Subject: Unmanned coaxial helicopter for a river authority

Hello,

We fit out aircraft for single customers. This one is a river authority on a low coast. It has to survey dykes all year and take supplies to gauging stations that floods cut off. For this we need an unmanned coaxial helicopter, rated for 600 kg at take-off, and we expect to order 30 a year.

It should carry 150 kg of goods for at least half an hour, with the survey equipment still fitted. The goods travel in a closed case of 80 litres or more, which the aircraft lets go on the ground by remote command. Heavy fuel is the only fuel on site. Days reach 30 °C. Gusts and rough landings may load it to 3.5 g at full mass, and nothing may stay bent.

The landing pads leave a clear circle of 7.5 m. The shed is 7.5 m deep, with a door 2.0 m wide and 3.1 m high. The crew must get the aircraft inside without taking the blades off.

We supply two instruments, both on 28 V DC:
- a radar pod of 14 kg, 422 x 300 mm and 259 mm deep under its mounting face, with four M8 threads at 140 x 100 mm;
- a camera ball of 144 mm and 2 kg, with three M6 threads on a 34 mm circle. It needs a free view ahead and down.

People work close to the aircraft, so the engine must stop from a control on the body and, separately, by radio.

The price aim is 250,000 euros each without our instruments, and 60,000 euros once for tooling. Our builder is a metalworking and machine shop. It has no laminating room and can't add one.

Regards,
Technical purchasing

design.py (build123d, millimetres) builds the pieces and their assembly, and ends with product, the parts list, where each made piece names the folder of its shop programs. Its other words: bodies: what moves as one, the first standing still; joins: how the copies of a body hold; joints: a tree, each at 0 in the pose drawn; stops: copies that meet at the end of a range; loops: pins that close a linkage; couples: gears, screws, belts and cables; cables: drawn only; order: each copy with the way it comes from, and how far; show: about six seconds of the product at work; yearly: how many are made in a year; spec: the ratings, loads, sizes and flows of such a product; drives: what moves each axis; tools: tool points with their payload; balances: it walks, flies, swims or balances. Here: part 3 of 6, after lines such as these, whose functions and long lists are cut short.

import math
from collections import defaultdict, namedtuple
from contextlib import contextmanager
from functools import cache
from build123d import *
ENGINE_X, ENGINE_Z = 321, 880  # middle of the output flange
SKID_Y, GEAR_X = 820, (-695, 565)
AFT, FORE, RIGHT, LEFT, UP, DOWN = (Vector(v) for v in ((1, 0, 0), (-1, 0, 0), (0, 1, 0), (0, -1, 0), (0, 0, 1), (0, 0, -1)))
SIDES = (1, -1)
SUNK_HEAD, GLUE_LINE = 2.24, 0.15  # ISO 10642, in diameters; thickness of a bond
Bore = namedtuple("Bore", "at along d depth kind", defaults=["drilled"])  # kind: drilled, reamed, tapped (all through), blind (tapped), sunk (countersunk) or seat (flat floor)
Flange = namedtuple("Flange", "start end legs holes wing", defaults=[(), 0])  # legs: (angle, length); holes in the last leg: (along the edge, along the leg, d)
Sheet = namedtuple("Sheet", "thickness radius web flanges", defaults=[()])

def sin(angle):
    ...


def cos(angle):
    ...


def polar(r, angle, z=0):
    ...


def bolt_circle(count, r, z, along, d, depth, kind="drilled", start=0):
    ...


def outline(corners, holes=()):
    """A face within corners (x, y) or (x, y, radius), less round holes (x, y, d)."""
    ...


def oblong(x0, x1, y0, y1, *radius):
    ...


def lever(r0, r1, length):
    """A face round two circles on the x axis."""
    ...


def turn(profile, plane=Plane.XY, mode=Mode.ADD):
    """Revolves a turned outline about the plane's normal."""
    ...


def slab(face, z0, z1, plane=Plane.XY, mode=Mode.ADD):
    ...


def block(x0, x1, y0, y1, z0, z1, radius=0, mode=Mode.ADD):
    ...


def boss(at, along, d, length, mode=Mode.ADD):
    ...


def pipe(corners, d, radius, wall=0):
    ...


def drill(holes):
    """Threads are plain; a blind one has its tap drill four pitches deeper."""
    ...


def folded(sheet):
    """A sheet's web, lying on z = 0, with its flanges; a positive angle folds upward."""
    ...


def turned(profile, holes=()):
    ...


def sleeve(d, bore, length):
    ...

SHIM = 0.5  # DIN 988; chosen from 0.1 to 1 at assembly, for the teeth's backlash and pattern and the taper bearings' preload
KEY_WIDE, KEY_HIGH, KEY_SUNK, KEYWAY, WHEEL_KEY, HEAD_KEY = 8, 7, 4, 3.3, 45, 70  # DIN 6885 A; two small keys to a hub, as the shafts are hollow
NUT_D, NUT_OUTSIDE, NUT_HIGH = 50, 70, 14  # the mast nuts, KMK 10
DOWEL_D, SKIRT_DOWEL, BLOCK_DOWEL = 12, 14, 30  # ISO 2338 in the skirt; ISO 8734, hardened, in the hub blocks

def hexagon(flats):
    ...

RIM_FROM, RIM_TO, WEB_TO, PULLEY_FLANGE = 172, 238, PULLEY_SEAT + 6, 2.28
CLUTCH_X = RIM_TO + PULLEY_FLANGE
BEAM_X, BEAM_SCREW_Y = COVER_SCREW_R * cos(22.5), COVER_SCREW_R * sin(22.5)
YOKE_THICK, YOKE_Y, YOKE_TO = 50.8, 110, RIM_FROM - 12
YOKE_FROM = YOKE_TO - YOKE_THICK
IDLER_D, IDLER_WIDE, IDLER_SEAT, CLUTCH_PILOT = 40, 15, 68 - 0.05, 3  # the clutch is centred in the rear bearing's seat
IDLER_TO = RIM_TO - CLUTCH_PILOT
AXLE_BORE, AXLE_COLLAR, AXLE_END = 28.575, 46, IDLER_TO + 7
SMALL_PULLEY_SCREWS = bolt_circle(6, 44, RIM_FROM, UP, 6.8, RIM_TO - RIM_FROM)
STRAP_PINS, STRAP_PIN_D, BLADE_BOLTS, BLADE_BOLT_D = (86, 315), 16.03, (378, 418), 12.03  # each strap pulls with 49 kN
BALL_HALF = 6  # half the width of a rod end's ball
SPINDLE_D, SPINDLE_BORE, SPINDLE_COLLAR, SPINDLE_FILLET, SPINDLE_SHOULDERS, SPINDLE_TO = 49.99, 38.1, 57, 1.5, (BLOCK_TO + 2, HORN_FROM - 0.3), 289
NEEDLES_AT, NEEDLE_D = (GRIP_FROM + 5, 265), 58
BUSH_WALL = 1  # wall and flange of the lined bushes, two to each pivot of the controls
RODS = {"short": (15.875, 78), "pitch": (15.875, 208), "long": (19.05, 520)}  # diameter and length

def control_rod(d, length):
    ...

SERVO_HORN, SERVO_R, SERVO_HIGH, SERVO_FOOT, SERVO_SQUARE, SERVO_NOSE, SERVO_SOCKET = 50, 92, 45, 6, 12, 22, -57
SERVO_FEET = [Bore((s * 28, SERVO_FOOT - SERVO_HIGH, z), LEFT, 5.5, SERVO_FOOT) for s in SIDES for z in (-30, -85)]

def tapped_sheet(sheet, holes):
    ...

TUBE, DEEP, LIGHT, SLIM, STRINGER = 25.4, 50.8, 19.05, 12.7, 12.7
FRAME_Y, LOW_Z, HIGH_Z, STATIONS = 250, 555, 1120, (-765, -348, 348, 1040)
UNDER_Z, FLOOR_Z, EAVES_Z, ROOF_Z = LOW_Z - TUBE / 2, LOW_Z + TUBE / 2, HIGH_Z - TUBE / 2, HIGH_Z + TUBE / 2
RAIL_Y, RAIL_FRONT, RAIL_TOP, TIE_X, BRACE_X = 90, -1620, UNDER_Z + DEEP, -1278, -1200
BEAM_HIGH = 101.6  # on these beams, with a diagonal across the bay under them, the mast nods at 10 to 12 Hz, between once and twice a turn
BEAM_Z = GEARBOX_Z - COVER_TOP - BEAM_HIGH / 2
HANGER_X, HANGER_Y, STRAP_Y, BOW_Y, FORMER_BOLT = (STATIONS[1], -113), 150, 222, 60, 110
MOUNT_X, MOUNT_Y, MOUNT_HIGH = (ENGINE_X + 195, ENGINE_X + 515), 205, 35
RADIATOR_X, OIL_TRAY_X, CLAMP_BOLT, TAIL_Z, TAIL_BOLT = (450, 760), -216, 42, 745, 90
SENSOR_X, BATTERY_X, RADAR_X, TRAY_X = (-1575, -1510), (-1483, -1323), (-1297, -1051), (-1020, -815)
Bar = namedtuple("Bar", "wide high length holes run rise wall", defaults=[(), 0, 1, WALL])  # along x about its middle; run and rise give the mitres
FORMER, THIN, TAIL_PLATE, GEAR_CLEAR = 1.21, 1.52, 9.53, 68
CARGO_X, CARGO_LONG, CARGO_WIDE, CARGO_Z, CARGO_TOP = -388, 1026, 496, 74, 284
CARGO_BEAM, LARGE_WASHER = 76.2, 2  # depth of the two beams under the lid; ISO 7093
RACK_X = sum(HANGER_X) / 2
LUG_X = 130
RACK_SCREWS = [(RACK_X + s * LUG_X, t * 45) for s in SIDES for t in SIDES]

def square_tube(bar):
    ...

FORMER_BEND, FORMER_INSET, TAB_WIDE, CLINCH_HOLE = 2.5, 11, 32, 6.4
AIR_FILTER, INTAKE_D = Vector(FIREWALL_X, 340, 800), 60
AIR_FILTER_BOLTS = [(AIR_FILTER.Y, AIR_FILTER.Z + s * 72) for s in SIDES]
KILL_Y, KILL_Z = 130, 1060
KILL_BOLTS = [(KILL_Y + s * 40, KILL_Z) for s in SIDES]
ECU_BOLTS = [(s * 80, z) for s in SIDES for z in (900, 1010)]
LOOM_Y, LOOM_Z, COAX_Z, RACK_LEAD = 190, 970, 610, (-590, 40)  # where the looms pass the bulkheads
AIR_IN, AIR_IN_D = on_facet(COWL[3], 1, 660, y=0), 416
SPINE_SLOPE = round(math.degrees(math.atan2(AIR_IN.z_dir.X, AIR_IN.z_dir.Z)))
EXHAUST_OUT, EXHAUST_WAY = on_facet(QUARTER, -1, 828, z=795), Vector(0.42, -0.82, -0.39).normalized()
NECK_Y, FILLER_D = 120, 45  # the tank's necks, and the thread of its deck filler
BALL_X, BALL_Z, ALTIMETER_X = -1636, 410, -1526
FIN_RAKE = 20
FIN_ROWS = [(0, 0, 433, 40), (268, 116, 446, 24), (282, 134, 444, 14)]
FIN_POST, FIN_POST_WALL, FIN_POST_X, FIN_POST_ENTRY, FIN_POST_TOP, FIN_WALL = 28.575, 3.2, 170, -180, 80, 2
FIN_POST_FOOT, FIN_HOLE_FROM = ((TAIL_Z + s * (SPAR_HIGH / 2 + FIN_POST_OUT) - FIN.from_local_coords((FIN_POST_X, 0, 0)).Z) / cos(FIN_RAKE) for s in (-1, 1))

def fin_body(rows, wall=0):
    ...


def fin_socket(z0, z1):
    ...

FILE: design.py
def make_fin():
    with BuildPart() as fin:
        add(fin_body(FIN_ROWS))
        add(fin_body(FIN_ROWS[:2], FIN_WALL).split(Plane.XY.offset(3), Keep.TOP), mode=Mode.SUBTRACT)
        slab(outline([(-19, 1), (19, 1), (16.6, FIN_POST_TOP), (-16.6, FIN_POST_TOP)]), FIN_POST_X - 1.5, FIN_POST_X + 1.5, Plane.YZ)
        fin_socket(0, FIN_POST_TOP)
        drill([Bore((x, 0, 0), UP, 16, 4) for x in (80, 260)])  # the powder leaves here
    return fin.part


def make_fin_post():
    with BuildPart() as post:
        turn(sleeve(FIN_POST, FIN_POST - 2 * FIN_POST_WALL, FIN_POST_TOP - FIN_POST_FOOT + 10), Plane.XY.offset(FIN_POST_FOOT - 10))
        split(bisect_by=Plane((0, 0, FIN_POST_FOOT), z_dir=(-sin(FIN_RAKE), 0, cos(FIN_RAKE))))
    return post.part


# ---------------------------------------------------------------- Landing gear
SKID_D, SKID_WALL, SKID_END, SKID_STRAIGHT, SKID_BEND, SKID_BEND_R, SKID_TIP = 63.5, 2.4, 1055, 2130, 30, 380, 150
ARCH_D, ARCH_WALL, ARCH_Z, ARCH_R, LEG_ANGLE, LEG_FROM, LEG_BOLT = 57.15, 1.7, 462, 330, 76, 50, 82  # spring-tempered steel: elastic to 4.7 g, in 65 mm
SKID_Z, WHEEL_LUG_X, BRACE_Y, BRACE_D = SKID_D / 2, (-127, 50), 310, 25.4
LEG = Vector(0, -cos(LEG_ANGLE), sin(LEG_ANGLE))  # up the right leg
ARCH_FOOT, ARCH_CORNER, ARCH_BOLT = (Vector(0, SKID_Y, SKID_Z) + LEG * d for d in (LEG_FROM, (ARCH_Z - SKID_Z) / sin(LEG_ANGLE), LEG_BOLT))
ARCH_PATH = [ARCH_FOOT, ARCH_CORNER, *((0, -p.Y, p.Z) for p in (ARCH_CORNER, ARCH_FOOT))]
SKID_SETBACK = SKID_BEND_R * sin(SKID_BEND / 2) / cos(SKID_BEND / 2)
SKID_CORNER = FORE * (SKID_STRAIGHT + SKID_SETBACK)
SKID_PATH = [(0, 0, 0), SKID_CORNER, SKID_CORNER + Vector(-cos(SKID_BEND), 0, sin(SKID_BEND)) * (SKID_SETBACK + SKID_TIP)]
ARCH_HOLES = [Bore((ARCH_D / 2, s * y, z), FORE, 8.4, ARCH_D) for s in SIDES for y, z in ((ARCH_BOLT.Y, ARCH_BOLT.Z), (BRACE_Y, ARCH_Z))]
BRACE_SPAN = (ARCH_BOLT - Vector(0, BRACE_Y, ARCH_Z)).length
BRACE_LONG, SADDLE_NOTCH = BRACE_SPAN + 32, SKID_D + 0.2
BRACE_HOLES = [Bore((BRACE_D / 2, 0, s * BRACE_SPAN / 2), FORE, 8.4, BRACE_D) for s in SIDES]
SPIGOT_D = ARCH_D - 2 * ARCH_WALL - 0.25
SADDLE = [(40, 18), (60, 18), (60, LEG_FROM, 1), (SPIGOT_D, LEG_FROM), (SPIGOT_D, 110, 1.5), (40, 110)]
SADDLE_HOLES = [Bore((SPIGOT_D / 2, 0, LEG_BOLT), FORE, 8.4, SPIGOT_D)]
SKID_PLUG = [(50, -14), (SKID_D - 2 * SKID_WALL - 0.2, -14, 1), (SKID_D - 2 * SKID_WALL - 0.2, 0), (SKID_D, 0), (SKID_D, 5, 3), (0, 5), (0, 1), (50, 1)]
CLAMP_HIGH, CLAMP_WIDE, CLAMP_GAP = 40.5, 30, 0.5
CLAMP_HOLES = [Bore((s * CLAMP_BOLT, CLAMP_HIGH, 0), LEFT, 9, CLAMP_HIGH - CLAMP_GAP) for s in SIDES]
CRADLE_HOLES = [h._replace(d=8, kind="tapped") for h in CLAMP_HOLES]
SPACER_D, SPACER_BORE = 19.05, 9.05
RACK_Z, RADAR_PLATE_Z, PLATE = 402, 456, 9.53
SPACERS = {"gear spacer": UNDER_Z - ARCH_Z - CLAMP_HIGH, "radar hanger": UNDER_Z - RADAR_PLATE_Z - PLATE}
CARGO_HANGER = UNDER_Z - RACK_Z


def make_skid():
    with BuildPart() as skid:
        pipe(SKID_PATH, SKID_D, SKID_BEND_R, SKID_WALL)
    return skid.part


def make_cross_tube():
    with BuildPart() as arch:
        pipe(ARCH_PATH, ARCH_D, ARCH_R, ARCH_WALL)
        drill(ARCH_HOLES)
    return arch.part


def make_gear_brace():
    with BuildPart() as brace:
        Cylinder(BRACE_D / 2, BRACE_LONG)
        Cylinder(BRACE_D / 2 - SKID_WALL, BRACE_LONG, mode=Mode.SUBTRACT)
        drill(BRACE_HOLES)
    return brace.part


def make_skid_saddle():
    with BuildPart() as saddle:
        turn(SADDLE)
        boss((-40, 0, 0), AFT, SADDLE_NOTCH, 80, Mode.SUBTRACT)
        drill(SADDLE_HOLES)
    return saddle.part


def make_skid_plug():
    return turned(SKID_PLUG)


def wheel_lug():
    with BuildSketch() as web:
        add(lever(13, 13, 26))
        with Locations((-SKID_D / 2 - 4, 0)):
            Circle(SKID_D / 2 + 0.1, mode=Mode.SUBTRACT)
        with Locations((26, 0)):
            Circle(6.1, mode=Mode.SUBTRACT)
    return Sheet(PLATE, 0, web.face())


def make_wheel_lug():
    return folded(wheel_lug())


def half_clamp(holes):
    with BuildPart() as clamp:
        slab(outline([(-54, CLAMP_GAP), (54, CLAMP_GAP), (54, CLAMP_HIGH, 2), (-54, CLAMP_HIGH, 2)], [(0, 0, ARCH_D)]), -CLAMP_WIDE / 2, CLAMP_WIDE / 2)
        drill(holes)
    return clamp.part


def make_gear_cradle():
    return half_clamp(CRADLE_HOLES)


def make_gear_clamp():
    return half_clamp(CLAMP_HOLES)


def make_gear_spacer():
    return turned(sleeve(SPACER_D, SPACER_BORE, SPACERS["gear spacer"]))


def make_radar_hanger():
    return turned(sleeve(SPACER_D, SPACER_BORE, SPACERS["radar hanger"]))


def make_cargo_hanger():
    return control_rod(SPACER_D, CARGO_HANGER)


# ---------------------------------------------------------------- Payload carriers
BALL_SCREWS = [(BALL_X + 17 * cos(a), 17 * sin(a)) for a in (0, 120, 240)]
ALTIMETER_SCREWS = [(ALTIMETER_X, s * 17) for s in SIDES]
RADAR_MIDDLE = sum(RADAR_X) / 2
RADAR_SCREWS = [(RADAR_MIDDLE + s * 70, t * 50) for s in SIDES for t in SIDES]
SENSOR_PLATE_HOLES, RADAR_PLATE_HOLES = ([Bore((x, s * RAIL_Y, PLATE), DOWN, 8, PLATE, "tapped") for x in xs for s in SIDES] for xs in (SENSOR_X, RADAR_X))
LID_SCREW_Y, LID_SCREW_DOWN, TUB_WALL, CORNER_GAP = 150, 20, 2.28, 0.2
TUB_DEEP, LID_LONG, LID_WIDE, LID_DEEP = CARGO_TOP - CARGO_Z - 5, CARGO_LONG + 2 * THIN + 0.2, CARGO_WIDE + 2 * THIN + 1, 36
RIB_X, RIB_WIDE, RIB_FROM, RIB_TO = -322, 20, 6, 172  # an upright rib on each side of the case
PARTITION = 150  # this much of the case's front is closed, so that an even load lies 83 ahead of the rack's middle, and not 158
LUG_THICK, LUG_EYE, LUG_HIGH, RACK_BOLT_D, RACK_TRAVEL = 16, 28, 44, 12, 26  # the case hangs by two lugs on the rack's sliding bolt
CARGO_LUG_HOLES = [Bore((0, LUG_EYE, LUG_THICK / 2), DOWN, RACK_BOLT_D + 0.3, LUG_THICK), *(Bore((y, 0, 0), RIGHT, 8, 16, "tapped") for _, y in RACK_SCREWS[:2])]

def sensor_plate():
    corners = [(BALL_X - 42, 22, 20), (SENSOR_X[0] - 12, RAIL_Y + 14, 10), (SENSOR_X[1] + 16, RAIL_Y + 14, 10)]
    holes = [*((x, y, 7) for x, y in (*BALL_SCREWS, *ALTIMETER_SCREWS)), (BALL_X, 0, 10), (ALTIMETER_X, 0, 10)]
    return Sheet(PLATE, 0, outline([*corners, *((x, -y, r) for x, y, r in corners[::-1])], holes))


def radar_plate():
    return Sheet(PLATE, 0, outline(oblong(RADAR_X[0] - 22, RADAR_X[1] + 22, -RAIL_Y - 16, RAIL_Y + 16, 12), [*((x, y, 9) for x, y in RADAR_SCREWS), (RADAR_MIDDLE, 0, 110), *((RADAR_MIDDLE + s * 100, 0, 64) for s in SIDES)]))


def tray(thick, long, wide, deep, holes=(), end_holes=()):
    """An open box of these outer sizes, folded from one sheet."""
    edge = thick + FORMER_BEND
    corners = oblong(edge - long / 2, long / 2 - edge, edge - wide / 2, wide / 2 - edge)
    ends = [(wide / 2 - edge + y, z - edge, d) for y, z, d in end_holes]
    return Sheet(thick, FORMER_BEND, outline(corners, holes), [Flange(corners[k], corners[(k + 1) % 4], [(90, deep - edge)], ends if k % 2 else (), FORMER_BEND - CORNER_GAP) for k in (1, 3, 0, 2)])


def cargo_tub():
    deep = CARGO_TOP - CARGO_Z
    return tray(TUB_WALL, CARGO_LONG, CARGO_WIDE, TUB_DEEP, end_holes=[(s * LID_SCREW_Y, deep - LID_SCREW_DOWN, CLINCH_HOLE) for s in (-1, 0, 1)])


def cargo_rib():
    return Sheet(TUB_WALL, 0, outline(oblong(RIB_FROM, RIB_TO, -RIB_WIDE / 2, RIB_WIDE / 2, 3)))


def cargo_partition():
    """Its foot and sides are folded forward and glued to the tub; the beams under the lid pass through its notches."""
    edge, beam_y, half = THIN + FORMER_BEND, RACK_SCREWS[0][1], TUBE / 2 + 1
    y, z, notch = CARGO_WIDE / 2 - TUB_WALL - GLUE_LINE - edge, TUB_WALL + GLUE_LINE + edge, CARGO_TOP - CARGO_Z - THIN - CARGO_BEAM - 1
    top = [(y, TUB_DEEP), (beam_y + half, TUB_DEEP), (beam_y + half, notch, 2), (beam_y - half, notch, 2), (beam_y - half, TUB_DEEP)]
    folds = [((-y, z), (y, z)), ((y, z), (y, TUB_DEEP)), ((-y, TUB_DEEP), (-y, z))]
    return Sheet(THIN, FORMER_BEND, outline([(y, z), *top, *((-a, *rest) for a, *rest in top[::-1]), (-y, z)]), [Flange(start, end, [(-90, 20)]) for start, end in folds])


def cargo_lid():
    return tray(THIN, LID_LONG, LID_WIDE, LID_DEEP, [(x - CARGO_X, y, 9) for x, y in RACK_SCREWS], [(s * LID_SCREW_Y, LID_SCREW_DOWN, 6) for s in (-1, 0, 1)])


def make_sensor_plate():
    return tapped_sheet(sensor_plate(), SENSOR_PLATE_HOLES)


def make_radar_plate():
    return tapped_sheet(radar_plate(), RADAR_PLATE_HOLES)


def make_cargo_tub():
    return folded(cargo_tub())


def make_cargo_rib():
    return folded(cargo_rib())


def make_cargo_partition():
    return folded(cargo_partition())


def make_cargo_lug():
    edge = [(56, 0), (56, 16, 2), (18, 16, 10), (18, LUG_HIGH, 16)]
    with BuildPart() as lug:
        slab(outline([*edge, *((-y, *rest) for y, *rest in edge[::-1])]), -LUG_THICK / 2, LUG_THICK / 2)
        drill(CARGO_LUG_HOLES)
    return lug.part


def make_cargo_lid():
    return folded(cargo_lid())


# ---------------------------------------------------------------- Fuel, oil, exhaust and avionics
TANK_X, TANK_LONG, TANK_WIDE, TANK_HIGH, TANK_WALL = RACK_X, 640, 410, 320, 1.21  # 83 litres, drawn from the middle bay between two baffles
TANK_PAD, PAD_SQUEEZE = 12, 0.8  # the straps squeeze the pads
TANK_Z = FLOOR_Z + TANK_PAD - PAD_SQUEEZE
TANK_STOP = Bar(TUBE, TUBE, 80)  # welded under the tank, against each cross member
TANK_NECK = [(40, -TANK_WALL), (49.8, -TANK_WALL, 0.5), (49.8, 0), (64, 0), (64, 2.5), (50, 2.5), (50, 22, 0.5), (40, 22, 0.5)]
# The gearbox has a dry sump. Its 2 kW of heat leave through a cooler of 55 W/K, so that the oil stays under 80 C.
OIL_X, OIL_PUMP_Y, OIL_COOLER_Y, OIL_TRAY = -270, -135, 95, 3.04
OIL_Z = ROOF_Z + OIL_TRAY
OIL_PUMP_FEET, OIL_COOLER_FEET = ([Bore((s * 42, t * y, 4), DOWN, 6.6, 4 + OIL_TRAY) for s in SIDES for t in SIDES] for y in (66, 122))
SHELF_X, SHELF = (170, STATIONS[2] + 12), 4.76
FUEL_UNITS = {"Fuel valve": [-125], "Fuel filter": [-40], "Fuel pump": [45, 125]}  # their places across the shelf
FUEL_X, FUEL_FEET = 250, (-55, 55)
SHELF_HOLES = [Bore((FUEL_X + x, y, SHELF), DOWN, 4, SHELF, "tapped") for ys in FUEL_UNITS.values() for y in ys for x in FUEL_FEET]
TRAY_MIDDLE, DAMPER_HIGH, RADIO_Y, BOARD_Y = sum(TRAY_X) / 2, 20, -180, 180
BOX_FEET = [(s * 72, t * 42) for s in SIDES for t in SIDES]  # shared by autopilot and radio
BOARD_SIZE, BOARD_THICK, STANDOFF = (224, 100), 1.6, 10
BOARD_FEET, PLUG_PITCH, PLUG_ROW = [(x, s * 42) for x in (-104, 0, 104) for s in SIDES], 26, 27
PLUG_ROWS = {1: ("swash servo 1", "swash servo 2", "swash servo 3", "yaw servo", "oil", "fuel", "engine"), -1: ("altimeter", "autopilot", "radio", "radar", "gimbal", "rack", "stop")}
PLUGS = {"plus": (-100, 11), "minus": (-100, -11), **{name: (PLUG_PITCH * (k - 3), s * PLUG_ROW) for s, names in PLUG_ROWS.items() for k, name in enumerate(names)}}
TRAY_HOLES = [Bore((x, y + middle, SHELF), DOWN, 4, SHELF, "tapped") for middle, feet in ((RADIO_Y, BOX_FEET), (0, BOX_FEET), (BOARD_Y, BOARD_FEET)) for x, y in feet]
PORT = Vector(ENGINE_X + 322, -135, ENGINE_Z + 70)  # the manifold's outlet
EXHAUST_D, EXHAUST_WALL, EXHAUST_BEND, PORT_SCREWS = 44.45, 1.5, 90, [(s * 28, s * 28) for s in SIDES]
EXHAUST_PATH = [PORT + LEFT * 1, PORT + LEFT * 135, EXHAUST_OUT.origin - EXHAUST_WAY * 55, EXHAUST_OUT.origin + EXHAUST_WAY * 45]
TAIL_PIPE, TAIL_PIPE_FROM = (47.625, 1.5, 118), EXHAUST_OUT.origin + EXHAUST_WAY * 22
AIR_DUCT_D, AIR_DUCT_WALL, AIR_DUCT_LONG = 406.4, 1, 80


def tank_half():
    return tray(TANK_WALL, TANK_LONG, TANK_WIDE, TANK_HIGH / 2, [(0, s * NECK_Y, 50) for s in SIDES])  # its corners are welded shut with the seam


def tank_baffle():
    """Fuel and air pass at its clipped corners."""
    y, z, clip = TANK_WIDE / 2 - TANK_WALL - 0.1, TANK_HIGH - 2 * TANK_WALL - 0.2, 25
    edge = [(y - clip, 0), (y, clip), (y, z - clip), (y - clip, z)]
    return Sheet(TANK_WALL, 0, outline([*edge, *((-y, z) for y, z in edge[::-1])], [(s * 95, 205, 150) for s in SIDES]))


def oil_tray():
    feet = [(OIL_X + h.at[0], y + h.at[1], h.d) for y, holes in ((OIL_PUMP_Y, OIL_PUMP_FEET), (OIL_COOLER_Y, OIL_COOLER_FEET)) for h in holes]
    holes = [*feet, *((STATIONS[1], s * HANGER_Y, 9) for s in SIDES), *((OIL_TRAY_X, s * FRAME_Y, 6.6) for s in SIDES), (OIL_X, OIL_COOLER_Y, 100)]
    return Sheet(OIL_TRAY, 0, outline(oblong(STATIONS[1] - 11, OIL_TRAY_X + 11, -FRAME_Y - 11, FRAME_Y + 11, 8), holes))


def tank_strap():
    t, r = 1.21, TANK_WALL + FORMER_BEND
    y = TANK_WIDE / 2 - r + 0.2
    foot = STRAP_Y - y - 2 * r - t
    legs, hole = [(-90, TANK_Z + TANK_HIGH - FLOOR_Z - 2 * r - t), (90, foot + 10)], [(12, foot, 7)]
    return Sheet(t, r, outline(oblong(-12, 12, -y, y)), [Flange((12, y), (-12, y), legs, hole), Flange((-12, -y), (12, -y), legs, hole)])


def fuel_shelf():
    """Its tongue takes the foot of the belt yoke."""
    edge = [(SHELF_X[1], 175, 10), (SHELF_X[0], 175, 10), (SHELF_X[0], 20, 20), (YOKE_FROM, 20, 6)]
    holes = [*((STATIONS[2], s * HANGER_Y, 9) for s in SIDES), *((x, 0, 6.6) for x in YOKE_FOOT_X)]
    return Sheet(SHELF, 0, outline([*edge, *((x, -y, r) for x, y, r in edge[::-1])], holes))


def avionics_tray():
    holes = [*((x - TRAY_MIDDLE, s * RAIL_Y, 6.6) for x in TRAY_X for s in SIDES), *((0, y, 100) for y in (RADIO_Y, 0)), *((s * 55, BOARD_Y, 80) for s in SIDES)]
    return Sheet(SHELF, 0, outline(oblong(-122, 122, RADIO_Y - 60, BOARD_Y + 60, 15), holes))


def exhaust_flange():
    return Sheet(4.76, 0, outline([(48, 48, 12), (-28, 28, 30), (-48, -48, 12), (28, -28, 30)], [(0, 0, EXHAUST_D + 0.25), *((x, y, 9) for x, y in PORT_SCREWS)]))


def make_tank_half():
    return folded(tank_half())


def make_tank_baffle():
    return folded(tank_baffle())


def make_tank_stop():
    return square_tube(TANK_STOP)


def make_oil_tray():
    return folded(oil_tray())


def make_tank_strap():
    return folded(tank_strap())


def make_exhaust_flange():
    return folded(exhaust_flange())


def make_tank_neck():
    return turned(TANK_NECK)


def tank_pad():
    return Sheet(TANK_PAD, 0, outline(oblong(-12, 12, -135, 135, 4)))


def make_tank_pad():
    return folded(tank_pad())


def make_fuel_shelf():
    return tapped_sheet(fuel_shelf(), SHELF_HOLES)


def make_avionics_tray():
    return tapped_sheet(avionics_tray(), TRAY_HOLES)


def make_exhaust_header():
    with BuildPart() as header:
        pipe(EXHAUST_PATH, EXHAUST_D, EXHAUST_BEND, EXHAUST_WALL)
    return header.part


def make_tail_pipe():
    d, wall, length = TAIL_PIPE
    return turned(sleeve(d, d - 2 * wall, length))


def make_air_duct():
    return turned(sleeve(AIR_DUCT_D, AIR_DUCT_D - 2 * AIR_DUCT_WALL, AIR_DUCT_LONG))


def make_power_board():
    with BuildPart() as board:
        slab(outline(oblong(-BOARD_SIZE[0] / 2, BOARD_SIZE[0] / 2, -BOARD_SIZE[1] / 2, BOARD_SIZE[1] / 2), [(x, y, 4.3) for x, y in BOARD_FEET]), 0, BOARD_THICK)
    return board.part


# ---------------------------------------------------------------- Belt yoke
# It holds the small pulley's axle. The belt's pull of 4.2 kN presses its arms against the rear gearbox beam, and its leg, screwed to the fuel shelf, keeps the axle level.
YOKE_SHIM = 3.04  # chosen at assembly, while a jack between beam and hub tensions the belt
YOKE_WEB, YOKE_PAD, YOKE_HUB = 13, 26, 32
YOKE_TOP, YOKE_FOOT = BEAM_Z - BEAM_HIGH / 2 - YOKE_SHIM - ENGINE_Z, FLOOR_Z + SHELF - ENGINE_Z
YOKE_FOOT_X = [(YOKE_FROM + YOKE_TO) / 2 + s * 14 for s in SIDES]
YOKE_HOLES = [Bore((0, 0, YOKE_THICK), DOWN, IDLER_D, YOKE_THICK, "reamed"), *(Bore((s * YOKE_Y, YOKE_TOP, BEAM_X - YOKE_FROM), LEFT, 10, 27, "blind") for s in SIDES),
              *(Bore((0, YOKE_FOOT, x - YOKE_FROM), RIGHT, 6, 14, "blind") for x in YOKE_FOOT_X)]


def make_belt_yoke():
    outer, inner = YOKE_Y + YOKE_PAD / 2, YOKE_Y - YOKE_PAD / 2
    edge = [(YOKE_WEB / 2, YOKE_FOOT, 1), (YOKE_WEB / 2, -50, 20), (outer, YOKE_TOP - 30, 10), (outer, YOKE_TOP, 1), (inner, YOKE_TOP, 1), (inner, YOKE_TOP - 47, 20), (43, YOKE_HUB, 12)]
    with BuildPart() as yoke:
        slab(outline([*edge, *((-y, z, r) for y, z, r in edge[::-1])]), 0, YOKE_THICK)
        drill(YOKE_HOLES)
    return yoke.part


def yoke_shim():
    half = YOKE_PAD / 2
    return Sheet(YOKE_SHIM, 0, outline(oblong(-half, half, -half, half, 2), [(0, 0, 11)]))


def make_yoke_shim():
    return folded(yoke_shim())


# ---------------------------------------------------------------- Standard parts
# Screws are of class 12.9. Those without a lock nut are set in thread locker, which also seals them, and wired on the rotors; neither is drawn
CAP_HEADS = {4: (7, 3), 5: (8.5, 4), 6: (10, 5), 8: (13, 6), 10: (16, 8), 12: (18, 10), 16: (24, 14)}  # ISO 4762: head and socket
LOCK_NUTS = {6: (10, 5.2, 7), 8: (13, 6.8, 9.2), 12: (18, 10.8, 14.4), 16: (24, 14.8, 19.6)}  # ISO 7040: flats, thread, height
BEARINGS = {"6014": (70, 110, 20), "6310": (50, 110, 27), "61910": (50, 72, 12), "6200": (10, 30, 9), "6008": (IDLER_D, 68, IDLER_WIDE), "K14008": (140, 156, 8), "K10008": (100, 116, 8)}
SPHERICALS = {"GE80": (80, 120, 55, 45, 105), "GE50": (50, 75, 35, 28, 66)}  # ISO 12240: bore, outside, both widths, sphere


def make_screw(d, length):
    head, key = CAP_HEADS[d]
    with BuildPart() as screw:
        turn([(0, -length), (d, -length, 0.5), (d, 0), (head, 0), (head, d, d / 12), (0, d)])
        slab(hexagon(key), 0.45 * d, d, mode=Mode.SUBTRACT)
    return screw.part


def make_panel_screw(washer):
    with BuildPart() as screw:
        turn([(0, -10), (5, -10, 0.5), (5, 0), (washer, 0), (washer, 1), (10, 1.6), (8, 4), (0, 4)])
        slab(hexagon(3), 1.5, 4, mode=Mode.SUBTRACT)
    return screw.part


def make_nose_screw():
    with BuildPart() as screw:
        turn([(0, -50), (5, -50, 0.5), (5, -3.1), (5 * SUNK_HEAD, 0), (0, 0)])
        slab(hexagon(3), -2.2, 0, mode=Mode.SUBTRACT)
    return screw.part


def make_dowel(length):
    return turned([(0, 0), (DOWEL_D, 0, 1.2), (DOWEL_D, length, 1.2), (0, length)])


def make_key(length):
    with BuildPart() as key:
        with BuildSketch():
            SlotOverall(length, KEY_WIDE)
        extrude(amount=KEY_HIGH)
    return key.part


def make_mast_nut():
    with BuildPart() as nut:
        turn([(NUT_D, 0), (61, 0), (NUT_OUTSIDE, 2), (NUT_OUTSIDE, NUT_HIGH, 0.5), (NUT_D, NUT_HIGH)])
        with PolarLocations(NUT_OUTSIDE / 2, 4):
            Box(5, 6, 3 * NUT_HIGH, mode=Mode.SUBTRACT)
    return nut.part


def make_shim(bore, d):
    return turned(sleeve(d, bore + 0.1, SHIM))


def make_pivot_bush(bore, length, flange):
    d = bore + 2 * BUSH_WALL + 0.04
    return turned([(bore + 0.02, BUSH_WALL - length), (d, BUSH_WALL - length, 0.3), (d, 0), (flange, 0), (flange, BUSH_WALL), (bore + 0.02, BUSH_WALL)])


def make_shoulder_screw(d, length):
    with BuildPart() as screw:
        turn([(0, -d - 3), (d - 2, -d - 3, 0.5), (d - 2, 0), (d - 0.02, 0), (d - 0.02, length), (CAP_HEADS[d][0], length), (CAP_HEADS[d][0], length + 0.7 * d, 0.5), (0, length + 0.7 * d)])
        slab(hexagon(d / 2), length + 2, length + d, mode=Mode.SUBTRACT)
    return screw.part


def make_nut(d, across, high, collar=0):
    with BuildPart() as nut:
        slab(hexagon(across), 0, high)
        if collar:
            boss((0, 0, high), UP, 0.93 * across, collar - high)
        boss((0, 0, 0), UP, d, max(high, collar), Mode.SUBTRACT)
    return nut.part


def make_clinch_nut():
    return turned([(5, -0.9), (CLINCH_HOLE, -0.9), (CLINCH_HOLE, 0), (8.7, 0), (8.7, 2), (5, 2)])


def make_standoff():
    with BuildPart() as standoff:
        slab(hexagon(7), 0, STANDOFF)
        boss((0, 0, 0), DOWN, 4, 6)
        boss((0, 0, STANDOFF), DOWN, 4, 8, Mode.SUBTRACT)
    return standoff.part


def make_bearing_ring(size, outer):
    """The outer ring carries the balls and seals."""
    bore, d, wide = BEARINGS[size]
    land, race, lip = bore + 0.32 * (d - bore), bore + 0.22 * (d - bore), d - 0.32 * (d - bore)
    track = lambda gap: [(land + gap, 0.3 * wide), (race + gap, 0.5 * wide), (land + gap, 0.7 * wide)]
    if outer:
        return turned([(d, 0, 0.5), (lip, 0), (lip, 0.5), (land + 0.06, 0.5), *track(0.06), (land + 0.06, wide - 0.5), (lip, wide - 0.5), (lip, wide), (d, wide, 0.5)])
    return turned([(bore, 0, 0.5), (land, 0), *track(0), (land, wide), (bore, wide, 0.5)])


def make_taper_cup():
    return turned([(56.5, 0), (68, 0, 0.8), (68, 14.5), (63.6, 14.5)])


def make_taper_cone():
    return turned([(40, 0), (47, 0), (47, 1.5), (57.2, 1.5), (64.3, 16), (52, 17), (52, 19), (40, 19, 0.8)])


def make_spherical_part(size, outer):
    bore, d, wide, race, sphere = SPHERICALS[size]
    with BuildPart() as part:
        turn([(bore, -race / 2), (d, -race / 2, 0.6), (d, race / 2, 0.6), (bore, race / 2)] if outer else [(bore, -wide / 2), (d, -wide / 2), (d, wide / 2), (bore, wide / 2)])
        Sphere(sphere / 2 + 0.03 * outer, mode=Mode.SUBTRACT if outer else Mode.INTERSECT)
    return part.part


def make_seal(bore, d, wide):
    return turned([(bore + 3, 0), (d + 0.2, 0, 0.5), (d + 0.2, wide, 0.5), (d - 2, wide), (d - 2, 1.5), (bore + 4, 1.5), (bore + 3, 0.85 * wide), (bore, 0.8 * wide), (bore, 0.65 * wide)])


def make_o_ring(bore):
    with BuildPart() as ring:
        Torus(bore / 2 + 1, 1)
    return ring.part


def make_circlip(bore, d, thick):
    with BuildPart() as clip:
        turn(sleeve(d, bore, thick))
        block(-d / 12, d / 12, -d, 0, 0, thick, mode=Mode.SUBTRACT)
    return clip.part


def make_teeter_bush():
    return turned([(25, -15), (28.06, -15, 0.5), (28.06, 0), (35, 0), (35, 1.5), (25, 1.5)])


def make_needle_bearing():
    return turned([(51, 0), (NEEDLE_D, 0, 0.6), (NEEDLE_D, 20, 0.6), (51, 20), (SPINDLE_D + 0.03, 18), (SPINDLE_D + 0.03, 2)])


def make_large_washer():
    return turned(sleeve(24, 8.4, LARGE_WASHER))


def make_rod_end():
    with BuildPart() as body:
        Cylinder(12, 6.5, rotation=(90, 0, 0))
        chamfer(body.edges().filter_by(GeomType.CIRCLE), 1)
        turn([(0, -42), (8, -42, 0.8), (8, -14), (6, -9), (0, -9)])
        Sphere(7.97, rotation=(90, 0, 0), mode=Mode.SUBTRACT)
    return body.part


def make_rod_end_ball():
    with BuildPart() as ball:
        Sphere(7.94)
        turn(sleeve(20, 8.02, 2 * BALL_HALF), Plane.XY.offset(-BALL_HALF), Mode.INTERSECT)
    return ball.part


def make_strap_half():
    """The tension-torsion strap is drawn in two halves, which turn on each other as it twists. Its end fittings fill the bores, so that the bolts work in shear."""
    half, thick = (STRAP_PINS[1] - STRAP_PINS[0]) / 2, 14.8
    with BuildPart() as strap:
        slab(lever(13, 13, 2 * half), -thick / 2, thick / 2)
        boss((-17, 0, 0), AFT, SPINDLE_BORE - 0.3, 38)
        slab(outline(oblong(26, 2 * half - 26, -5, 5, 4)), -thick, thick, mode=Mode.SUBTRACT)
        split(bisect_by=Plane.YZ.offset(half), keep=Keep.BOTTOM)
        drill([Bore((0, 0, SPINDLE_BORE / 2), DOWN, STRAP_PIN_D, SPINDLE_BORE)])
    return strap.part


def make_rubber_mount(d, high, thread):
    return turned([(thread, 0), (d, 0), (d, 2), (0.9 * d, high / 2), (d, high - 2), (d, high), (thread, high), (thread, high - thread), (0, high - thread), (0, thread), (thread, thread)])


def make_grommet(hole):
    lip = hole + 2.4
    return turned([(hole - 8, -3, 1), (lip, -3, 1), (lip, 0), (hole, 0), (hole, FORMER), (lip, FORMER), (lip, FORMER + 3, 1), (hole - 8, FORMER + 3, 1)])


def make_brace_plug():
    grip = BRACE_D - 2 * SKID_WALL + 0.08
    return turned([(0, -9), (grip, -9, 1), (grip, 0), (BRACE_D - 0.4, 0), (BRACE_D - 0.4, 2.5, 1), (0, 2.5)])


def make_port_fitting(high, probe=0):
    """Union, jet, sight glass or pickup with an M16 x 1.5 thread."""
    with BuildPart() as plug:
        turn([(0, -12), (16, -12, 0.8), (16, 0), (21, 0), (21, 3), (12, 3), (12, high, 1), (0, high)])
        slab(hexagon(17), 3, 9)
        if probe:
            boss((0, 0, 0), DOWN, 8, probe)
    return plug.part


def make_hose_nipple():
    with BuildPart() as nipple:
        slab(hexagon(11), 0, 5)
        turn([(0, -7), (8, -7, 0.5), (8, 0), (7, 5), (7, 20, 0.5), (0, 20)])
        drill([Bore((0, 0, -7), UP, 5, 27)])
    return nipple.part


# ---------------------------------------------------------------- Engine: origin on its output flange, x aft
ENGINE_FOOT_Z, ENGINE_FOOT, FLANGE_SCREW_R = FLOOR_Z + MOUNT_HIGH - ENGINE_Z, 15.5, 55
ENGINE_FEET = [Bore((x - ENGINE_X, s * MOUNT_Y, ENGINE_FOOT_Z + ENGINE_FOOT), DOWN, 11, ENGINE_FOOT) for x in MOUNT_X for s in SIDES]
ENGINE_PORT_HOLES = [Bore(PORT - Vector(ENGINE_X - x, 0, ENGINE_Z - z), RIGHT, 8, 16, "tapped") for x, z in PORT_SCREWS]
FLANGE_HOLES = bolt_circle(6, FLANGE_SCREW_R, 0, UP, 8, 12, "tapped")
CYLINDERS_X = (283, 371, 459)
INLET, INLET_WAY = Vector(340, 173, 50), Vector(-0.6, 0.63, -0.49).normalized()  # the mouth of the inlet manifold


def make_engine():
    with BuildPart() as engine:
        block(200, 530, -85, 85, -230, 60, 10)  # crankcase
        block(215, 512, -98, 98, -284, -215, 14)  # sump
        block(205, 528, -96, 96, 55, 152, 8)  # head
        block(150, 548, -88, 88, 140, 186, 8)  # cam carrier
        block(152, 535, -70, 70, 180, 232, 16)  # cam cover
        block(355, 532, -20, 66, 220, 256, 8)  # breather
        block(146, 208, -78, 78, -270, 146, 10)  # timing case
        block(142, 204, -92, 92, -76, 66, 20)  # output gear case
        turn([(50.1, 30), (62, 30), (66, 46), (100, 56), (114, 70), (114, 150), (0, 150), (0, 90), (50.1, 90)], Plane.YZ)  # output housing
        block(70, 156, -62, 30, 76, 196, 18)  # high-pressure pump
        boss((28, -20, 168), AFT, 32, 50)
        boss((182, 0, 225), UP, 54, 20)  # oil filler
        boss((226, -102, 203), AFT, 26, 274)  # fuel rail
        for x in (315, 441):
            boss((x, -60, 190), LEFT, 24, 52)
        for k, x in enumerate(CYLINDERS_X):
            boss((x, 0, 225), UP, 24, 56)  # injector
            feed, crest = 350 + 43 * k, 288 + 16 * k
            pipe([(feed, -102, 205), (feed, -102, crest - 10), (x - 56, -50, crest), (x - 44, -36, 226)], 7, 10)
            pipe([(x, -90, 112), (x, -118, 112), (x, -118, 84)], 30, 17)  # manifold branch
        pipe([(305, -102, 205), (305, -102, 282), (108, -40, 252), (108, -40, 190)], 7, 12)
        block(226, 518, -134, -92, 68, 104, 15)  # exhaust manifold
        boss(PORT - Vector(ENGINE_X, 0, ENGINE_Z), RIGHT, 98, 44)
        boss(PORT - Vector(ENGINE_X, 0, ENGINE_Z), RIGHT, 41, 30, Mode.SUBTRACT)
        block(226, 518, 90, 160, 70, 140, 24)  # inlet manifold
        boss(INLET, -INLET_WAY, INTAKE_D - 4, 70)
        boss(INLET, -INLET_WAY, INTAKE_D - 10, 60, Mode.SUBTRACT)
        block(420, 516, -142, -80, -88, 42, 16)  # oil cooler
        for x, z in ((455, 22), (492, 22), (455, -66), (492, -66)):
            boss((x, -140, z), LEFT, 24, 5)
        for x in (275, 365):
            boss((x, -80, -2), LEFT, 40, 9)  # core plugs
        boss((322, -88, -72), UP, 20, 100)  # oil return
        pipe([(80, -60, -140), (80, -116, -102), (398, -116, -102)], 24, 26)  # coolant pipe
        block(50, 150, -150, -30, -222, -128, 14)  # oil pump and filter head
        block(522, 586, -142, -70, -46, 16, 16)  # thermostat
        pipe([(556, -108, 10), (556, -108, 60), (615, -108, 60)], 32, 30)
        boss((330, -134, -150), AFT, 50, 250)  # starter solenoid and drive
        block(480, 520, -160, -80, -252, -140, 8)
        boss((525, 0, -185), AFT, 60, 22)  # crankshaft end
        boss((230, 140, -90), AFT, 120, 150)  # alternator
        for x in MOUNT_X:
            foot = [(MOUNT_Y + 22, ENGINE_FOOT_Z), (MOUNT_Y + 22, ENGINE_FOOT_Z + ENGINE_FOOT), (MOUNT_Y - 24, ENGINE_FOOT_Z + ENGINE_FOOT), (70, ENGINE_FOOT_Z + 55)]
            slab(outline([*foot, *((-y, z) for y, z in foot[::-1])]), x - ENGINE_X - 22, x - ENGINE_X + 22, Plane.YZ)
        drill([*ENGINE_FEET, *ENGINE_PORT_HOLES])
    return engine.part


def make_engine_flange():
    return turned([(0, -5), (40, -5, 0.5), (40, 0), (135, 0, 1), (135, 12, 1), (50, 12), (50, 89.9), (0, 89.9)], [*FLANGE_HOLES, *bolt_circle(6, 48, 0, UP, 14, 12, start=30)])


def make_oil_filter():
    return turned([(0, 0), (92, 0, 4), (92, 152, 10), (0, 152)])


def make_starter():
    return turned([(0, 0), (60, 0, 5), (60, 20), (76, 20, 3), (76, 110), (0, 110)])


def make_flywheel():
    with BuildPart() as wheel:
        slab(outline([tuple(polar(r, 5 * k + a))[:2] for k in range(72) for r, a in ((102, 0), (107, 1.6), (107, 3.4))]), 0, 14)
        turn([(0, 14), (196, 14), (186, 34), (0, 34)])
    return wheel.part


def make_coolant_hose():
    with BuildPart() as hose:
        pipe([(398, -116, -104), (556, -116, -104), (556, -116, -46)], 30, 30)
    return hose.part


def make_exhaust_lagging():
    with BuildPart() as lagging:
        pipe([PORT + LEFT * 16, *EXHAUST_PATH[1:-1], TAIL_PIPE_FROM - EXHAUST_WAY], EXHAUST_D + 12.1, EXHAUST_BEND, 6)
    return lagging.part


CLUTCH_D, CLUTCH_SPIGOT, COUPLING_X, COUPLING_PLATE = 176, 60, ENGINE_X - 34, 8
COUPLING_HUB_SCREWS = bolt_circle(6, FLANGE_SCREW_R, ENGINE_X - COUPLING_PLATE, UP, 9, COUPLING_PLATE)
COUPLING_RIM_SCREWS = bolt_circle(6, 78, COUPLING_X + COUPLING_PLATE, DOWN, 9, COUPLING_PLATE, start=30)
CLUTCH_HOLES = [*(Bore(h.at.rotate(Axis.Z, 30) + UP * (CLUTCH_X - RIM_FROM), UP, 6, 14, "tapped") for h in SMALL_PULLEY_SCREWS),
                *(Bore(h.at + DOWN * COUPLING_PLATE, DOWN, 8, 15, "tapped") for h in COUPLING_RIM_SCREWS)]


def make_clutch():
    pilot, tip = IDLER_SEAT - 0.02, IDLER_TO + 0.3
    return turned([(0, AXLE_END + 3), (63, AXLE_END + 3), (63, tip), (pilot, tip, 0.5), (pilot, CLUTCH_X), (132, CLUTCH_X), (CLUTCH_D, CLUTCH_X + 12), (CLUTCH_D, COUPLING_X, 1),
                   (CLUTCH_SPIGOT, COUPLING_X), (CLUTCH_SPIGOT, COUPLING_X + 4, 1), (0, COUPLING_X + 4)], CLUTCH_HOLES)


def make_coupling():
    """Rubber between two plates: the rim is screwed to the clutch, and the hub to the engine's flange."""
    rim, hub, bore = COUPLING_X + COUPLING_PLATE, ENGINE_X - COUPLING_PLATE, CLUTCH_SPIGOT + 0.05
    pockets = [h._replace(at=h.at - h.along * (hub - COUPLING_X), d=14.5, depth=hub - COUPLING_X) for h in (*COUPLING_HUB_SCREWS, *COUPLING_RIM_SCREWS)]
    return turned([(bore, COUPLING_X, 0.5), (CLUTCH_D, COUPLING_X, 1), (CLUTCH_D, rim), (CLUTCH_D - 8, rim), (135, hub), (135, ENGINE_X, 1), (40.05, ENGINE_X, 0.5), (40.05, hub), (bore, hub)],
                  [*COUPLING_HUB_SCREWS, *COUPLING_RIM_SCREWS, *pockets])


RADIATOR = Pos(sum(RADIATOR_X) / 2, 0, ROOF_Z + DAMPER_HIGH)
RADIATOR_FEET = [Bore((x - sum(RADIATOR_X) / 2, s * FRAME_Y, 4.5), DOWN, 6.6, 4.5) for x in RADIATOR_X for s in SIDES]
SHROUD = Plane(AIR_IN.origin - RADIATOR.position, polar(1, 90), (sin(SPINE_SLOPE), 0, cos(SPINE_SLOPE))).offset(-AIR_DUCT_LONG)  # the shoulder under the air duct
FAN_Z, SHROUD_LONG = -40, 66


def make_radiator():
    spigot, throat = AIR_DUCT_D - 2 * AIR_DUCT_WALL - 0.3, 390
    with BuildPart() as radiator:
        with BuildSketch(Plane.XY.offset(110)):  # plenum over the whole core
            Rectangle(416, 450)
        with BuildSketch(SHROUD.offset(-SHROUD_LONG)):
            Rectangle(416, 416)
        loft()
        block(-215, 215, -232, 232, 68, 112, 6)
        for foot in RADIATOR_FEET:
            s = math.copysign(1, foot.at[1])
            slab(outline([(s * y, z) for y, z in ((262, 0), (262, foot.depth), (234, foot.depth), (228, 80), (222, 80), (229, 0))]), foot.at[0] - 15, foot.at[0] + 15, Plane.YZ)
        turn([(throat, -SHROUD_LONG - 2), (410, -SHROUD_LONG - 2), (410, 0), (spigot, 0), (spigot, 20, 1), (throat, 20)], SHROUD)  # fan shroud
        for d in range(24, throat - 10, 24):  # fan guard
            turn([(d - 5, 20), (d, 20), (d, 22.5), (d - 5, 22.5)], SHROUD)
        for x, y in ((199, 2), (2, 199)):
            slab(outline(oblong(-x, x, -y, y)), 19, 23, SHROUD)
        turn([(0, -SHROUD_LONG - 2), (130, -SHROUD_LONG - 2), (130, FAN_Z), (16, FAN_Z), (16, FAN_Z + 30), (0, FAN_Z + 30)], SHROUD)  # fan motor
        boss((240, 150, 68), UP, 66, 130)  # header tank
        drill(RADIATOR_FEET)
    return radiator.part


def make_fan():
    with BuildPart() as fan:
        turn(sleeve(130, 16.05, 40))
        add([Rot(0, 0, 360 * k / 7) * Pos(0, 0, 20) * Rot(28, 0, 0) * Solid.make_box(138, 60, 3, Plane((50, -30, -1.5))) for k in range(7)])
    return fan.part


# ---------------------------------------------------------------- Bought equipment
def make_servo_case():
    with BuildPart() as case:
        block(-22, 22, 3 - SERVO_HIGH, 26, -95, 0, 4)
        block(-34, 34, -SERVO_HIGH, SERVO_FOOT - SERVO_HIGH, -95, -20)
        boss((20, 0, SERVO_SOCKET), AFT, 18, 18)  # keyed socket
        boss((0, 0, 0), DOWN, 20.05, 15, Mode.SUBTRACT)
        drill(SERVO_FEET)
    return case.part


def make_servo_output():
    with BuildPart() as shaft:
        boss((0, 0, -15), UP, 20, 19)
        block(0.02 - SERVO_SQUARE / 2, SERVO_SQUARE / 2 - 0.02, 0.02 - SERVO_SQUARE / 2, SERVO_SQUARE / 2 - 0.02, 4, 15.8)
        boss((0, 0, 16), DOWN, 5, 12, Mode.SUBTRACT)
    return shaft.part


def make_avionics_box(high):
    with BuildPart() as box:
        block(-62, 62, -50, 50, 0, high, 3)
        slab(outline(oblong(-80, 80, -50, 50, 5), [(x, y, 4.5) for x, y in BOX_FEET]), 0, 4)
        for y in (-22, 0, 22):
            boss((60, y, high - 18), AFT, 16, 14)  # keyed sockets
    return box.part


def make_engine_controller():
    with BuildPart() as box:
        block(-66, 66, 890, 1020, 0, 38, 3)
        slab(outline(oblong(-92, 92, 888, 1022, 6), [(y, z, 6.6) for y, z in ECU_BOLTS]), 0, 4)
        for s in SIDES:
            boss((s * 30, LOOM_Z, 36), UP, 26, 16)
    return box.part


BATTERY_HIGH, BATTERY_HALF = 218, 160  # over its terminals; half its width
BATTERY_FEET = [Bore((x - sum(BATTERY_X) / 2, s * RAIL_Y, 5), DOWN, 6.6, 5) for x in BATTERY_X for s in SIDES]


def make_battery():
    with BuildPart() as battery:
        block(-72, 72, -BATTERY_HALF, BATTERY_HALF, 0, BATTERY_HIGH - 13, 4)
        block(-89, 89, -102, 102, 0, 5)
        for s in SIDES:
            boss((60, s * 40, BATTERY_HIGH), DOWN, 16, 18)
        drill(BATTERY_FEET)
    return battery.part


def make_fuel_unit(d, high):
    with BuildPart() as unit:
        slab(outline(oblong(-64, 64, -14, 14, 6), [(x, 0, 4.5) for x in FUEL_FEET]), 0, 4)
        turn([(0, 2), (d, 2), (d, high, 4), (0, high)])
        for s in SIDES:
            boss((s * 12, 0, high), UP, 9, 16)  # hose tails
    return unit.part


TANK_PLUG, SUMP_TAILS = [(0, -14), (39.8, -14, 1), (39.8, 0), (56, 0), (56, 7, 2), (0, 7)], 31
ELBOW_Z, ELBOW_WAY = 21, Vector(-0.85, 0.48, 0.2).normalized()


def make_sump_outlet():
    with BuildPart() as outlet:
        turn(TANK_PLUG)
        boss((0, 0, 0), UP, 32, SUMP_TAILS + 6)
        for s in SIDES:
            boss((0, s * 9, SUMP_TAILS), AFT, 10, 45)  # feed and return
    return outlet.part


def make_drain_cock():
    return turned([*TANK_PLUG[:-1], (18, 7), (18, 28), (8, 28), (8, 37), (0, 37)])


def make_level_sender():
    return turned([(0, -TANK_HIGH - 10), (14, -TANK_HIGH - 10), (14, -14), (40.04, -14, 1), (40.04, 0), (56, 0), (56, 12, 2), (0, 12)])


def make_filler_elbow():
    with BuildPart() as elbow:
        turn(TANK_PLUG)
        boss((0, 0, 0), UP, 42, 2 * ELBOW_Z)
        boss((0, 0, ELBOW_Z), ELBOW_WAY, 32, 55)
    return elbow.part


def make_filler_cap():
    with BuildPart() as cap:
        turn([(0, -55), (32, -55, 1), (32, -16), (FILLER_D, -16, 0.6), (FILLER_D, 0), (76, 0), (72, 3), (56, 3), (56, 5, 1), (0, 5)])
        block(-20, 20, -3, 3, 4, 9, 1)
    return cap.part


def make_air_filter():
    with BuildPart() as housing:
        slab(outline(oblong(-20, 20, -82, 82, 10), [(0, z - AIR_FILTER.Z, 6.6) for _, z in AIR_FILTER_BOLTS]), -4, 0)
        turn([(0, -200), (120, -200, 6), (120, 0), (INTAKE_D - 4, 0), (INTAKE_D - 4, 35), (INTAKE_D - 10, 35), (INTAKE_D - 10, -180), (0, -180)])
    return housing.part


OIL_TAIL_X, PUMP_TAILS, COOLER_TAILS = 75, [(-20, 30), (20, 30), (0, 110)], [(-80, 110), *((90, z) for z in (60, 89, 118))]  # y and z of each


def oil_unit(feet, tails):
    y = feet[0].at[1] + 9
    slab(outline(oblong(-52, 52, -y, y, 6)), 0, 4)
    for y, z in tails:
        boss((0, y, z), AFT, 10, OIL_TAIL_X)
    drill(feet)

def make_oil_pump():
    with BuildPart() as pump:
        turn([(0, 2), (130, 2), (130, 200, 8), (40, 200), (40, 214, 2), (0, 214)])
        oil_unit(OIL_PUMP_FEET, PUMP_TAILS)
    return pump.part


def make_oil_cooler():
    with BuildPart() as cooler:
        block(5, 50, -110, 110, 2, 222, 4)
        boss((6, 0, 112), FORE, 200, 52)  # fan
        oil_unit(OIL_COOLER_FEET, COOLER_TAILS)
    return cooler.part


def make_kill_receiver():
    with BuildPart() as box:
        block(-30, 30, -25, 25, 0, 26, 3)
        slab(outline(oblong(-49, 49, -12, 12, 5), [(y - KILL_Y, 0, 6.6) for y, _ in KILL_BOLTS]), 0, 4)
    return box.part


def make_master_switch():
    with BuildPart() as switch:
        turn([(0, -45), (21, -45), (21, -13), (22, -13), (22, 0), (29.5, 0), (29.5, 11, 1), (0, 11)])
        block(-5, 5, -1, 1, 4, 11, mode=Mode.SUBTRACT)  # keyhole
    return switch.part


def make_gnss_aerial():
    return turned([(6, 0), (76, 0), (76, 12), (56, 24), (0, 24), (0, 16), (6, 16)])


AERIAL_LONG = 395


def make_rod_aerial():
    with BuildPart() as aerial:
        turn([(0, -14), (12, -14, 0.6), (12, 0), (34, 0), (34, 16, 3), (0, 16)])
        turn([(0, 10), (28, 10), (28, 150), (25, AERIAL_LONG, 5), (0, AERIAL_LONG)], Plane.XY.rotated((0, -3.5, 0)))
    return aerial.part


def make_stop_button():
    return turned([(0, -45), (21, -45), (21, -13), (22, -13), (22, 0), (29.5, 0), (29.5, 11), (18, 11), (18, 20), (40, 22), (40, 36, 5), (0, 39)])


BALL_D, BALL_TOP = 144, ARCH_Z + CLAMP_HIGH - PLATE - BALL_Z
SENSOR_BASE_HOLES = [Bore((x - BALL_X, y, BALL_TOP), DOWN, 6, 8, "tapped") for x, y in BALL_SCREWS]


def make_sensor_base():
    return turned([(0, BALL_TOP - 9), (76, BALL_TOP - 9), (76, BALL_TOP), (0, BALL_TOP)], SENSOR_BASE_HOLES)


def make_sensor_yoke():
    with BuildPart() as yoke:
        Sphere(BALL_D / 2, rotation=(90, 0, 0))
        turn([(0, 10), (140, 10), (132, 56), (96, BALL_TOP - 9), (0, BALL_TOP - 9)])
        boss((0, -46, 0), RIGHT, BALL_D + 1, 92, Mode.SUBTRACT)
        boss((0, -56, 0), RIGHT, 30.1, 112, Mode.SUBTRACT)
    return yoke.part


def make_sensor_ball():
    with BuildPart() as ball:
        Sphere(BALL_D / 2, rotation=(90, 0, 0))
        Box(BALL_D + 2, 91.8, BALL_D + 2, mode=Mode.INTERSECT)
        boss((0, -55, 0), RIGHT, 30, 110)
        for y, z, d in ((-15, 8, 36), (23, 14, 24), (16, -22, 18)):  # windows
            boss((-58, y, z), FORE, d, 20, Mode.SUBTRACT)
    return ball.part


ALTIMETER_HOLES = [Bore((0, y, 0), DOWN, 6, 10, "tapped") for _, y in ALTIMETER_SCREWS]
RADAR_HOLES = [Bore((x - RADAR_MIDDLE, y, 0), DOWN, 8, 18, "tapped") for x, y in RADAR_SCREWS]
RACK_BOLT_Z = CARGO_TOP + LUG_EYE + 0.15 - RACK_Z
RACK_FEET = [Bore((x - RACK_X, s * HANGER_Y, -40), UP, 9, 40) for x in HANGER_X for s in SIDES]


def make_radio_altimeter():
    with BuildPart() as box:
        block(-31, 31, -45, 45, -84, 0, 6)
        drill(ALTIMETER_HOLES)
    return box.part


def make_survey_radar():
    with BuildPart() as radar:
        block(-234, 188, -150, 150, -259, -58, 8)
        block(-130, 130, -84, 84, -70, 0, 6)
        drill(RADAR_HOLES)
    return radar.part


def rack_bolt(play, travel, mode):
    """Two pins on one rail, or with play and travel the room in which they slide."""
    half, rail = RACK_BOLT_D / 2 + play + 1, RACK_BOLT_Z + 24
    block(-LUG_X - 19 - travel, LUG_X - 9, -half, half, rail - play, rail + 10 + play, mode=mode)
    for x in (-LUG_X, LUG_X):
        block(x - 19 - travel, x - 9, -half, half, RACK_BOLT_Z - half, rail, mode=mode)
        boss((x - 10, 0, RACK_BOLT_Z), AFT, RACK_BOLT_D + 2 * play, 27 + play, mode)


def make_cargo_rack():
    under = CARGO_TOP - RACK_Z
    with BuildPart() as rack:
        block(-185, 185, -62, 62, under, -30, 6)
        for x in HANGER_X:
            block(x - RACK_X - 20, x - RACK_X + 20, -HANGER_Y - 20, HANGER_Y + 20, -40, 0, 4)
        for x in (-LUG_X, LUG_X):
            block(x - LUG_THICK / 2 - 0.2, x + LUG_THICK / 2 + 0.2, -56.2, 56.2, under, under + LUG_HIGH + 2, mode=Mode.SUBTRACT)
        rack_bolt(0.05, RACK_TRAVEL, Mode.SUBTRACT)
        drill(RACK_FEET)
    return rack.part


def make_rack_bolt():
    with BuildPart() as bolt:
        rack_bolt(0, 0, Mode.ADD)
    return bolt.part


# ---------------------------------------------------------------- Putting it together
PLACES, BODIES, JOINS, JOINTS, LOOPS, BENCH = defaultdict(list), defaultdict(list, frame=[]), [], [], [], [[]]
FITTED = {}  # thread, length and plain length of each fitted bolt


def point(place, *at):
    return (place * Pos(*at)).position


def axis(place, way=UP):
    return point(place, way) - place.position


def facing(at, way):
    return Plane(at, z_dir=way).location


def new(piece, place, body="frame", **joins):
    """Notes a copy with its body and what it is joined to, and gives its name."""
    PLACES[piece].append(place)
    name = f"{piece}-{len(PLACES[piece])}"
    BODIES[body].append(name)
    JOINS.extend([name, other, kind] for kind, others in joins.items() for other in ([others] if isinstance(others, str) else others))
    return name


def step(names, way=None, travel=0):
    """way: where it comes from, or a list of moves from its place outward."""
    how = {} if way is None else {"path": way} if isinstance(way, list) else {"from": way.normalized(), "travel": travel}
    BENCH[-1].append({"put": names, **how})


def put(piece, place, way=None, travel=0, body="frame", **joins):
    name = new(piece, place, body, **joins)
    step([name], way, travel)
    return name


@contextmanager
def group(name, way=None, travel=0):
    BENCH.append([])
    yield
    steps = BENCH.pop()
    BENCH[-1].append({"group": name, "steps": steps})
    step(["@" + name], way, travel)


def screw(d, length, at, out, body="frame", grip=0, way=(), nut_way=()):
    """A cap screw whose head bears at a point; with grip, a lock nut so far down its shank. The ways lead them out of the frame."""
    name = put(f"Screw M{d}x{length}", facing(at, out), [out * (length + 2), *way] if way else out, length + 2, body)
    if grip:
        put(f"Lock nut M{d}", facing(Vector(at) - out * grip, -out), [out * (grip - length - 2), *nut_way] if nut_way else -out, length - grip + 2, body)
    return name


def screws(d, length, place, holes, body="frame", nuts=False):
    return [screw(d, length, point(place, h.at), -axis(place, h.along), body, h.depth * nuts) for h in holes]


def fitted_bolts(d, length, place, holes, body):
    """Their plain shanks reach through the reamed holes to within a millimetre of the lock nuts."""
    for hole in holes:
        piece, at, out = f"Fitted bolt M{d}x{length}", point(place, hole.at), -axis(place, hole.along)
        FITTED[piece] = (d, length, math.ceil(hole.depth) - 1)
        put(piece, facing(at, out), out, length + 2, body)
        put(f"Lock nut M{d}", facing(at - out * hole.depth, -out), -out, length - hole.depth + 2, body)


def keys(place, d, z, length, shaft, body, way=()):
    for out in (axis(place, AFT * s) for s in SIDES):
        put(f"Key {length}", Plane(point(place, 0, 0, z) + out * (d / 2 - KEY_SUNK), UP, out).location, [out * (KEY_SUNK + 2), *way], body=body, press=shaft)


def bushes(piece, middle, across, wide, eye, body):
    for out in (across, -across):
        put(piece, facing(middle + out * wide / 2, out), out, 10, body, press=eye)


def joint(name, kind, on, at, way, limits=None, **more):
    """Each joint moves the body of its own name."""
    JOINTS.append({"name": name, "type": kind, "on": on, "moves": name, "at": Vector(at), "axis": way, **({"range": list(limits)} if limits else {}), **more})


def runs_in(one, other, at):
    """An upright bearing that closes a loop."""
    LOOPS.extend({"between": [one, other], "at": at + UP * s * 60, "axis": UP} for s in SIDES)


def bearing(size, place, way, travel, inside, outside):
    """inside and outside: the body of each ring, and the copy that it is pressed on or into, if any."""
    rings = [new(f"Bearing {size} {ring}", place, body, press=seat) for ring, (body, *seat) in (("inner", inside), ("outer", outside))]
    step(rings, way, travel)
    return rings


def o_ring(bore, place, z, way, travel, body="frame"):
    put(f"O-ring {bore}", place * Pos(0, 0, z), way, travel, body)


def rod_end(name, ball, out, along, seat, body, carrier):
    """A rod end with its jam nut, screwed in at seat; its ball goes with the carrier."""
    with group(name, along, 22):
        step([new("Rod end", Plane(ball, out.cross(along), along).location, body), new("Rod end ball", facing(ball, out), carrier)])
        put("Jam nut M8", facing(seat, along), -along, 22, body)


def link(name, kind, low, high, way=()):
    """A rod between two ends, each (ball, the side that its screw comes from, body)."""
    along, middle, half = (high[0] - low[0]).normalized(), (low[0] + high[0]) / 2, RODS[kind][1] / 2
    with group(name, low[1] + high[1] if low[1].dot(high[1]) > -0.5 else Vector(middle.X, middle.Y), 25):
        put(f"{kind.title()} rod", facing(middle, along), body=name)
        for s, end, (ball, out, carrier) in ((-1, "foot", low), (1, "top", high)):
            rod_end(f"{name} {end}", ball, out, along * s, middle + along * s * half, name, carrier)
    for ball, out, carrier in (low, high):
        screw(8, 25, ball + out * BALL_HALF, out, carrier, way=way)
    joint(name, "ball", low[2], low[0], along)
    LOOPS.append({"type": "ball", "between": [name, high[2]], "at": high[0], "axis": along})
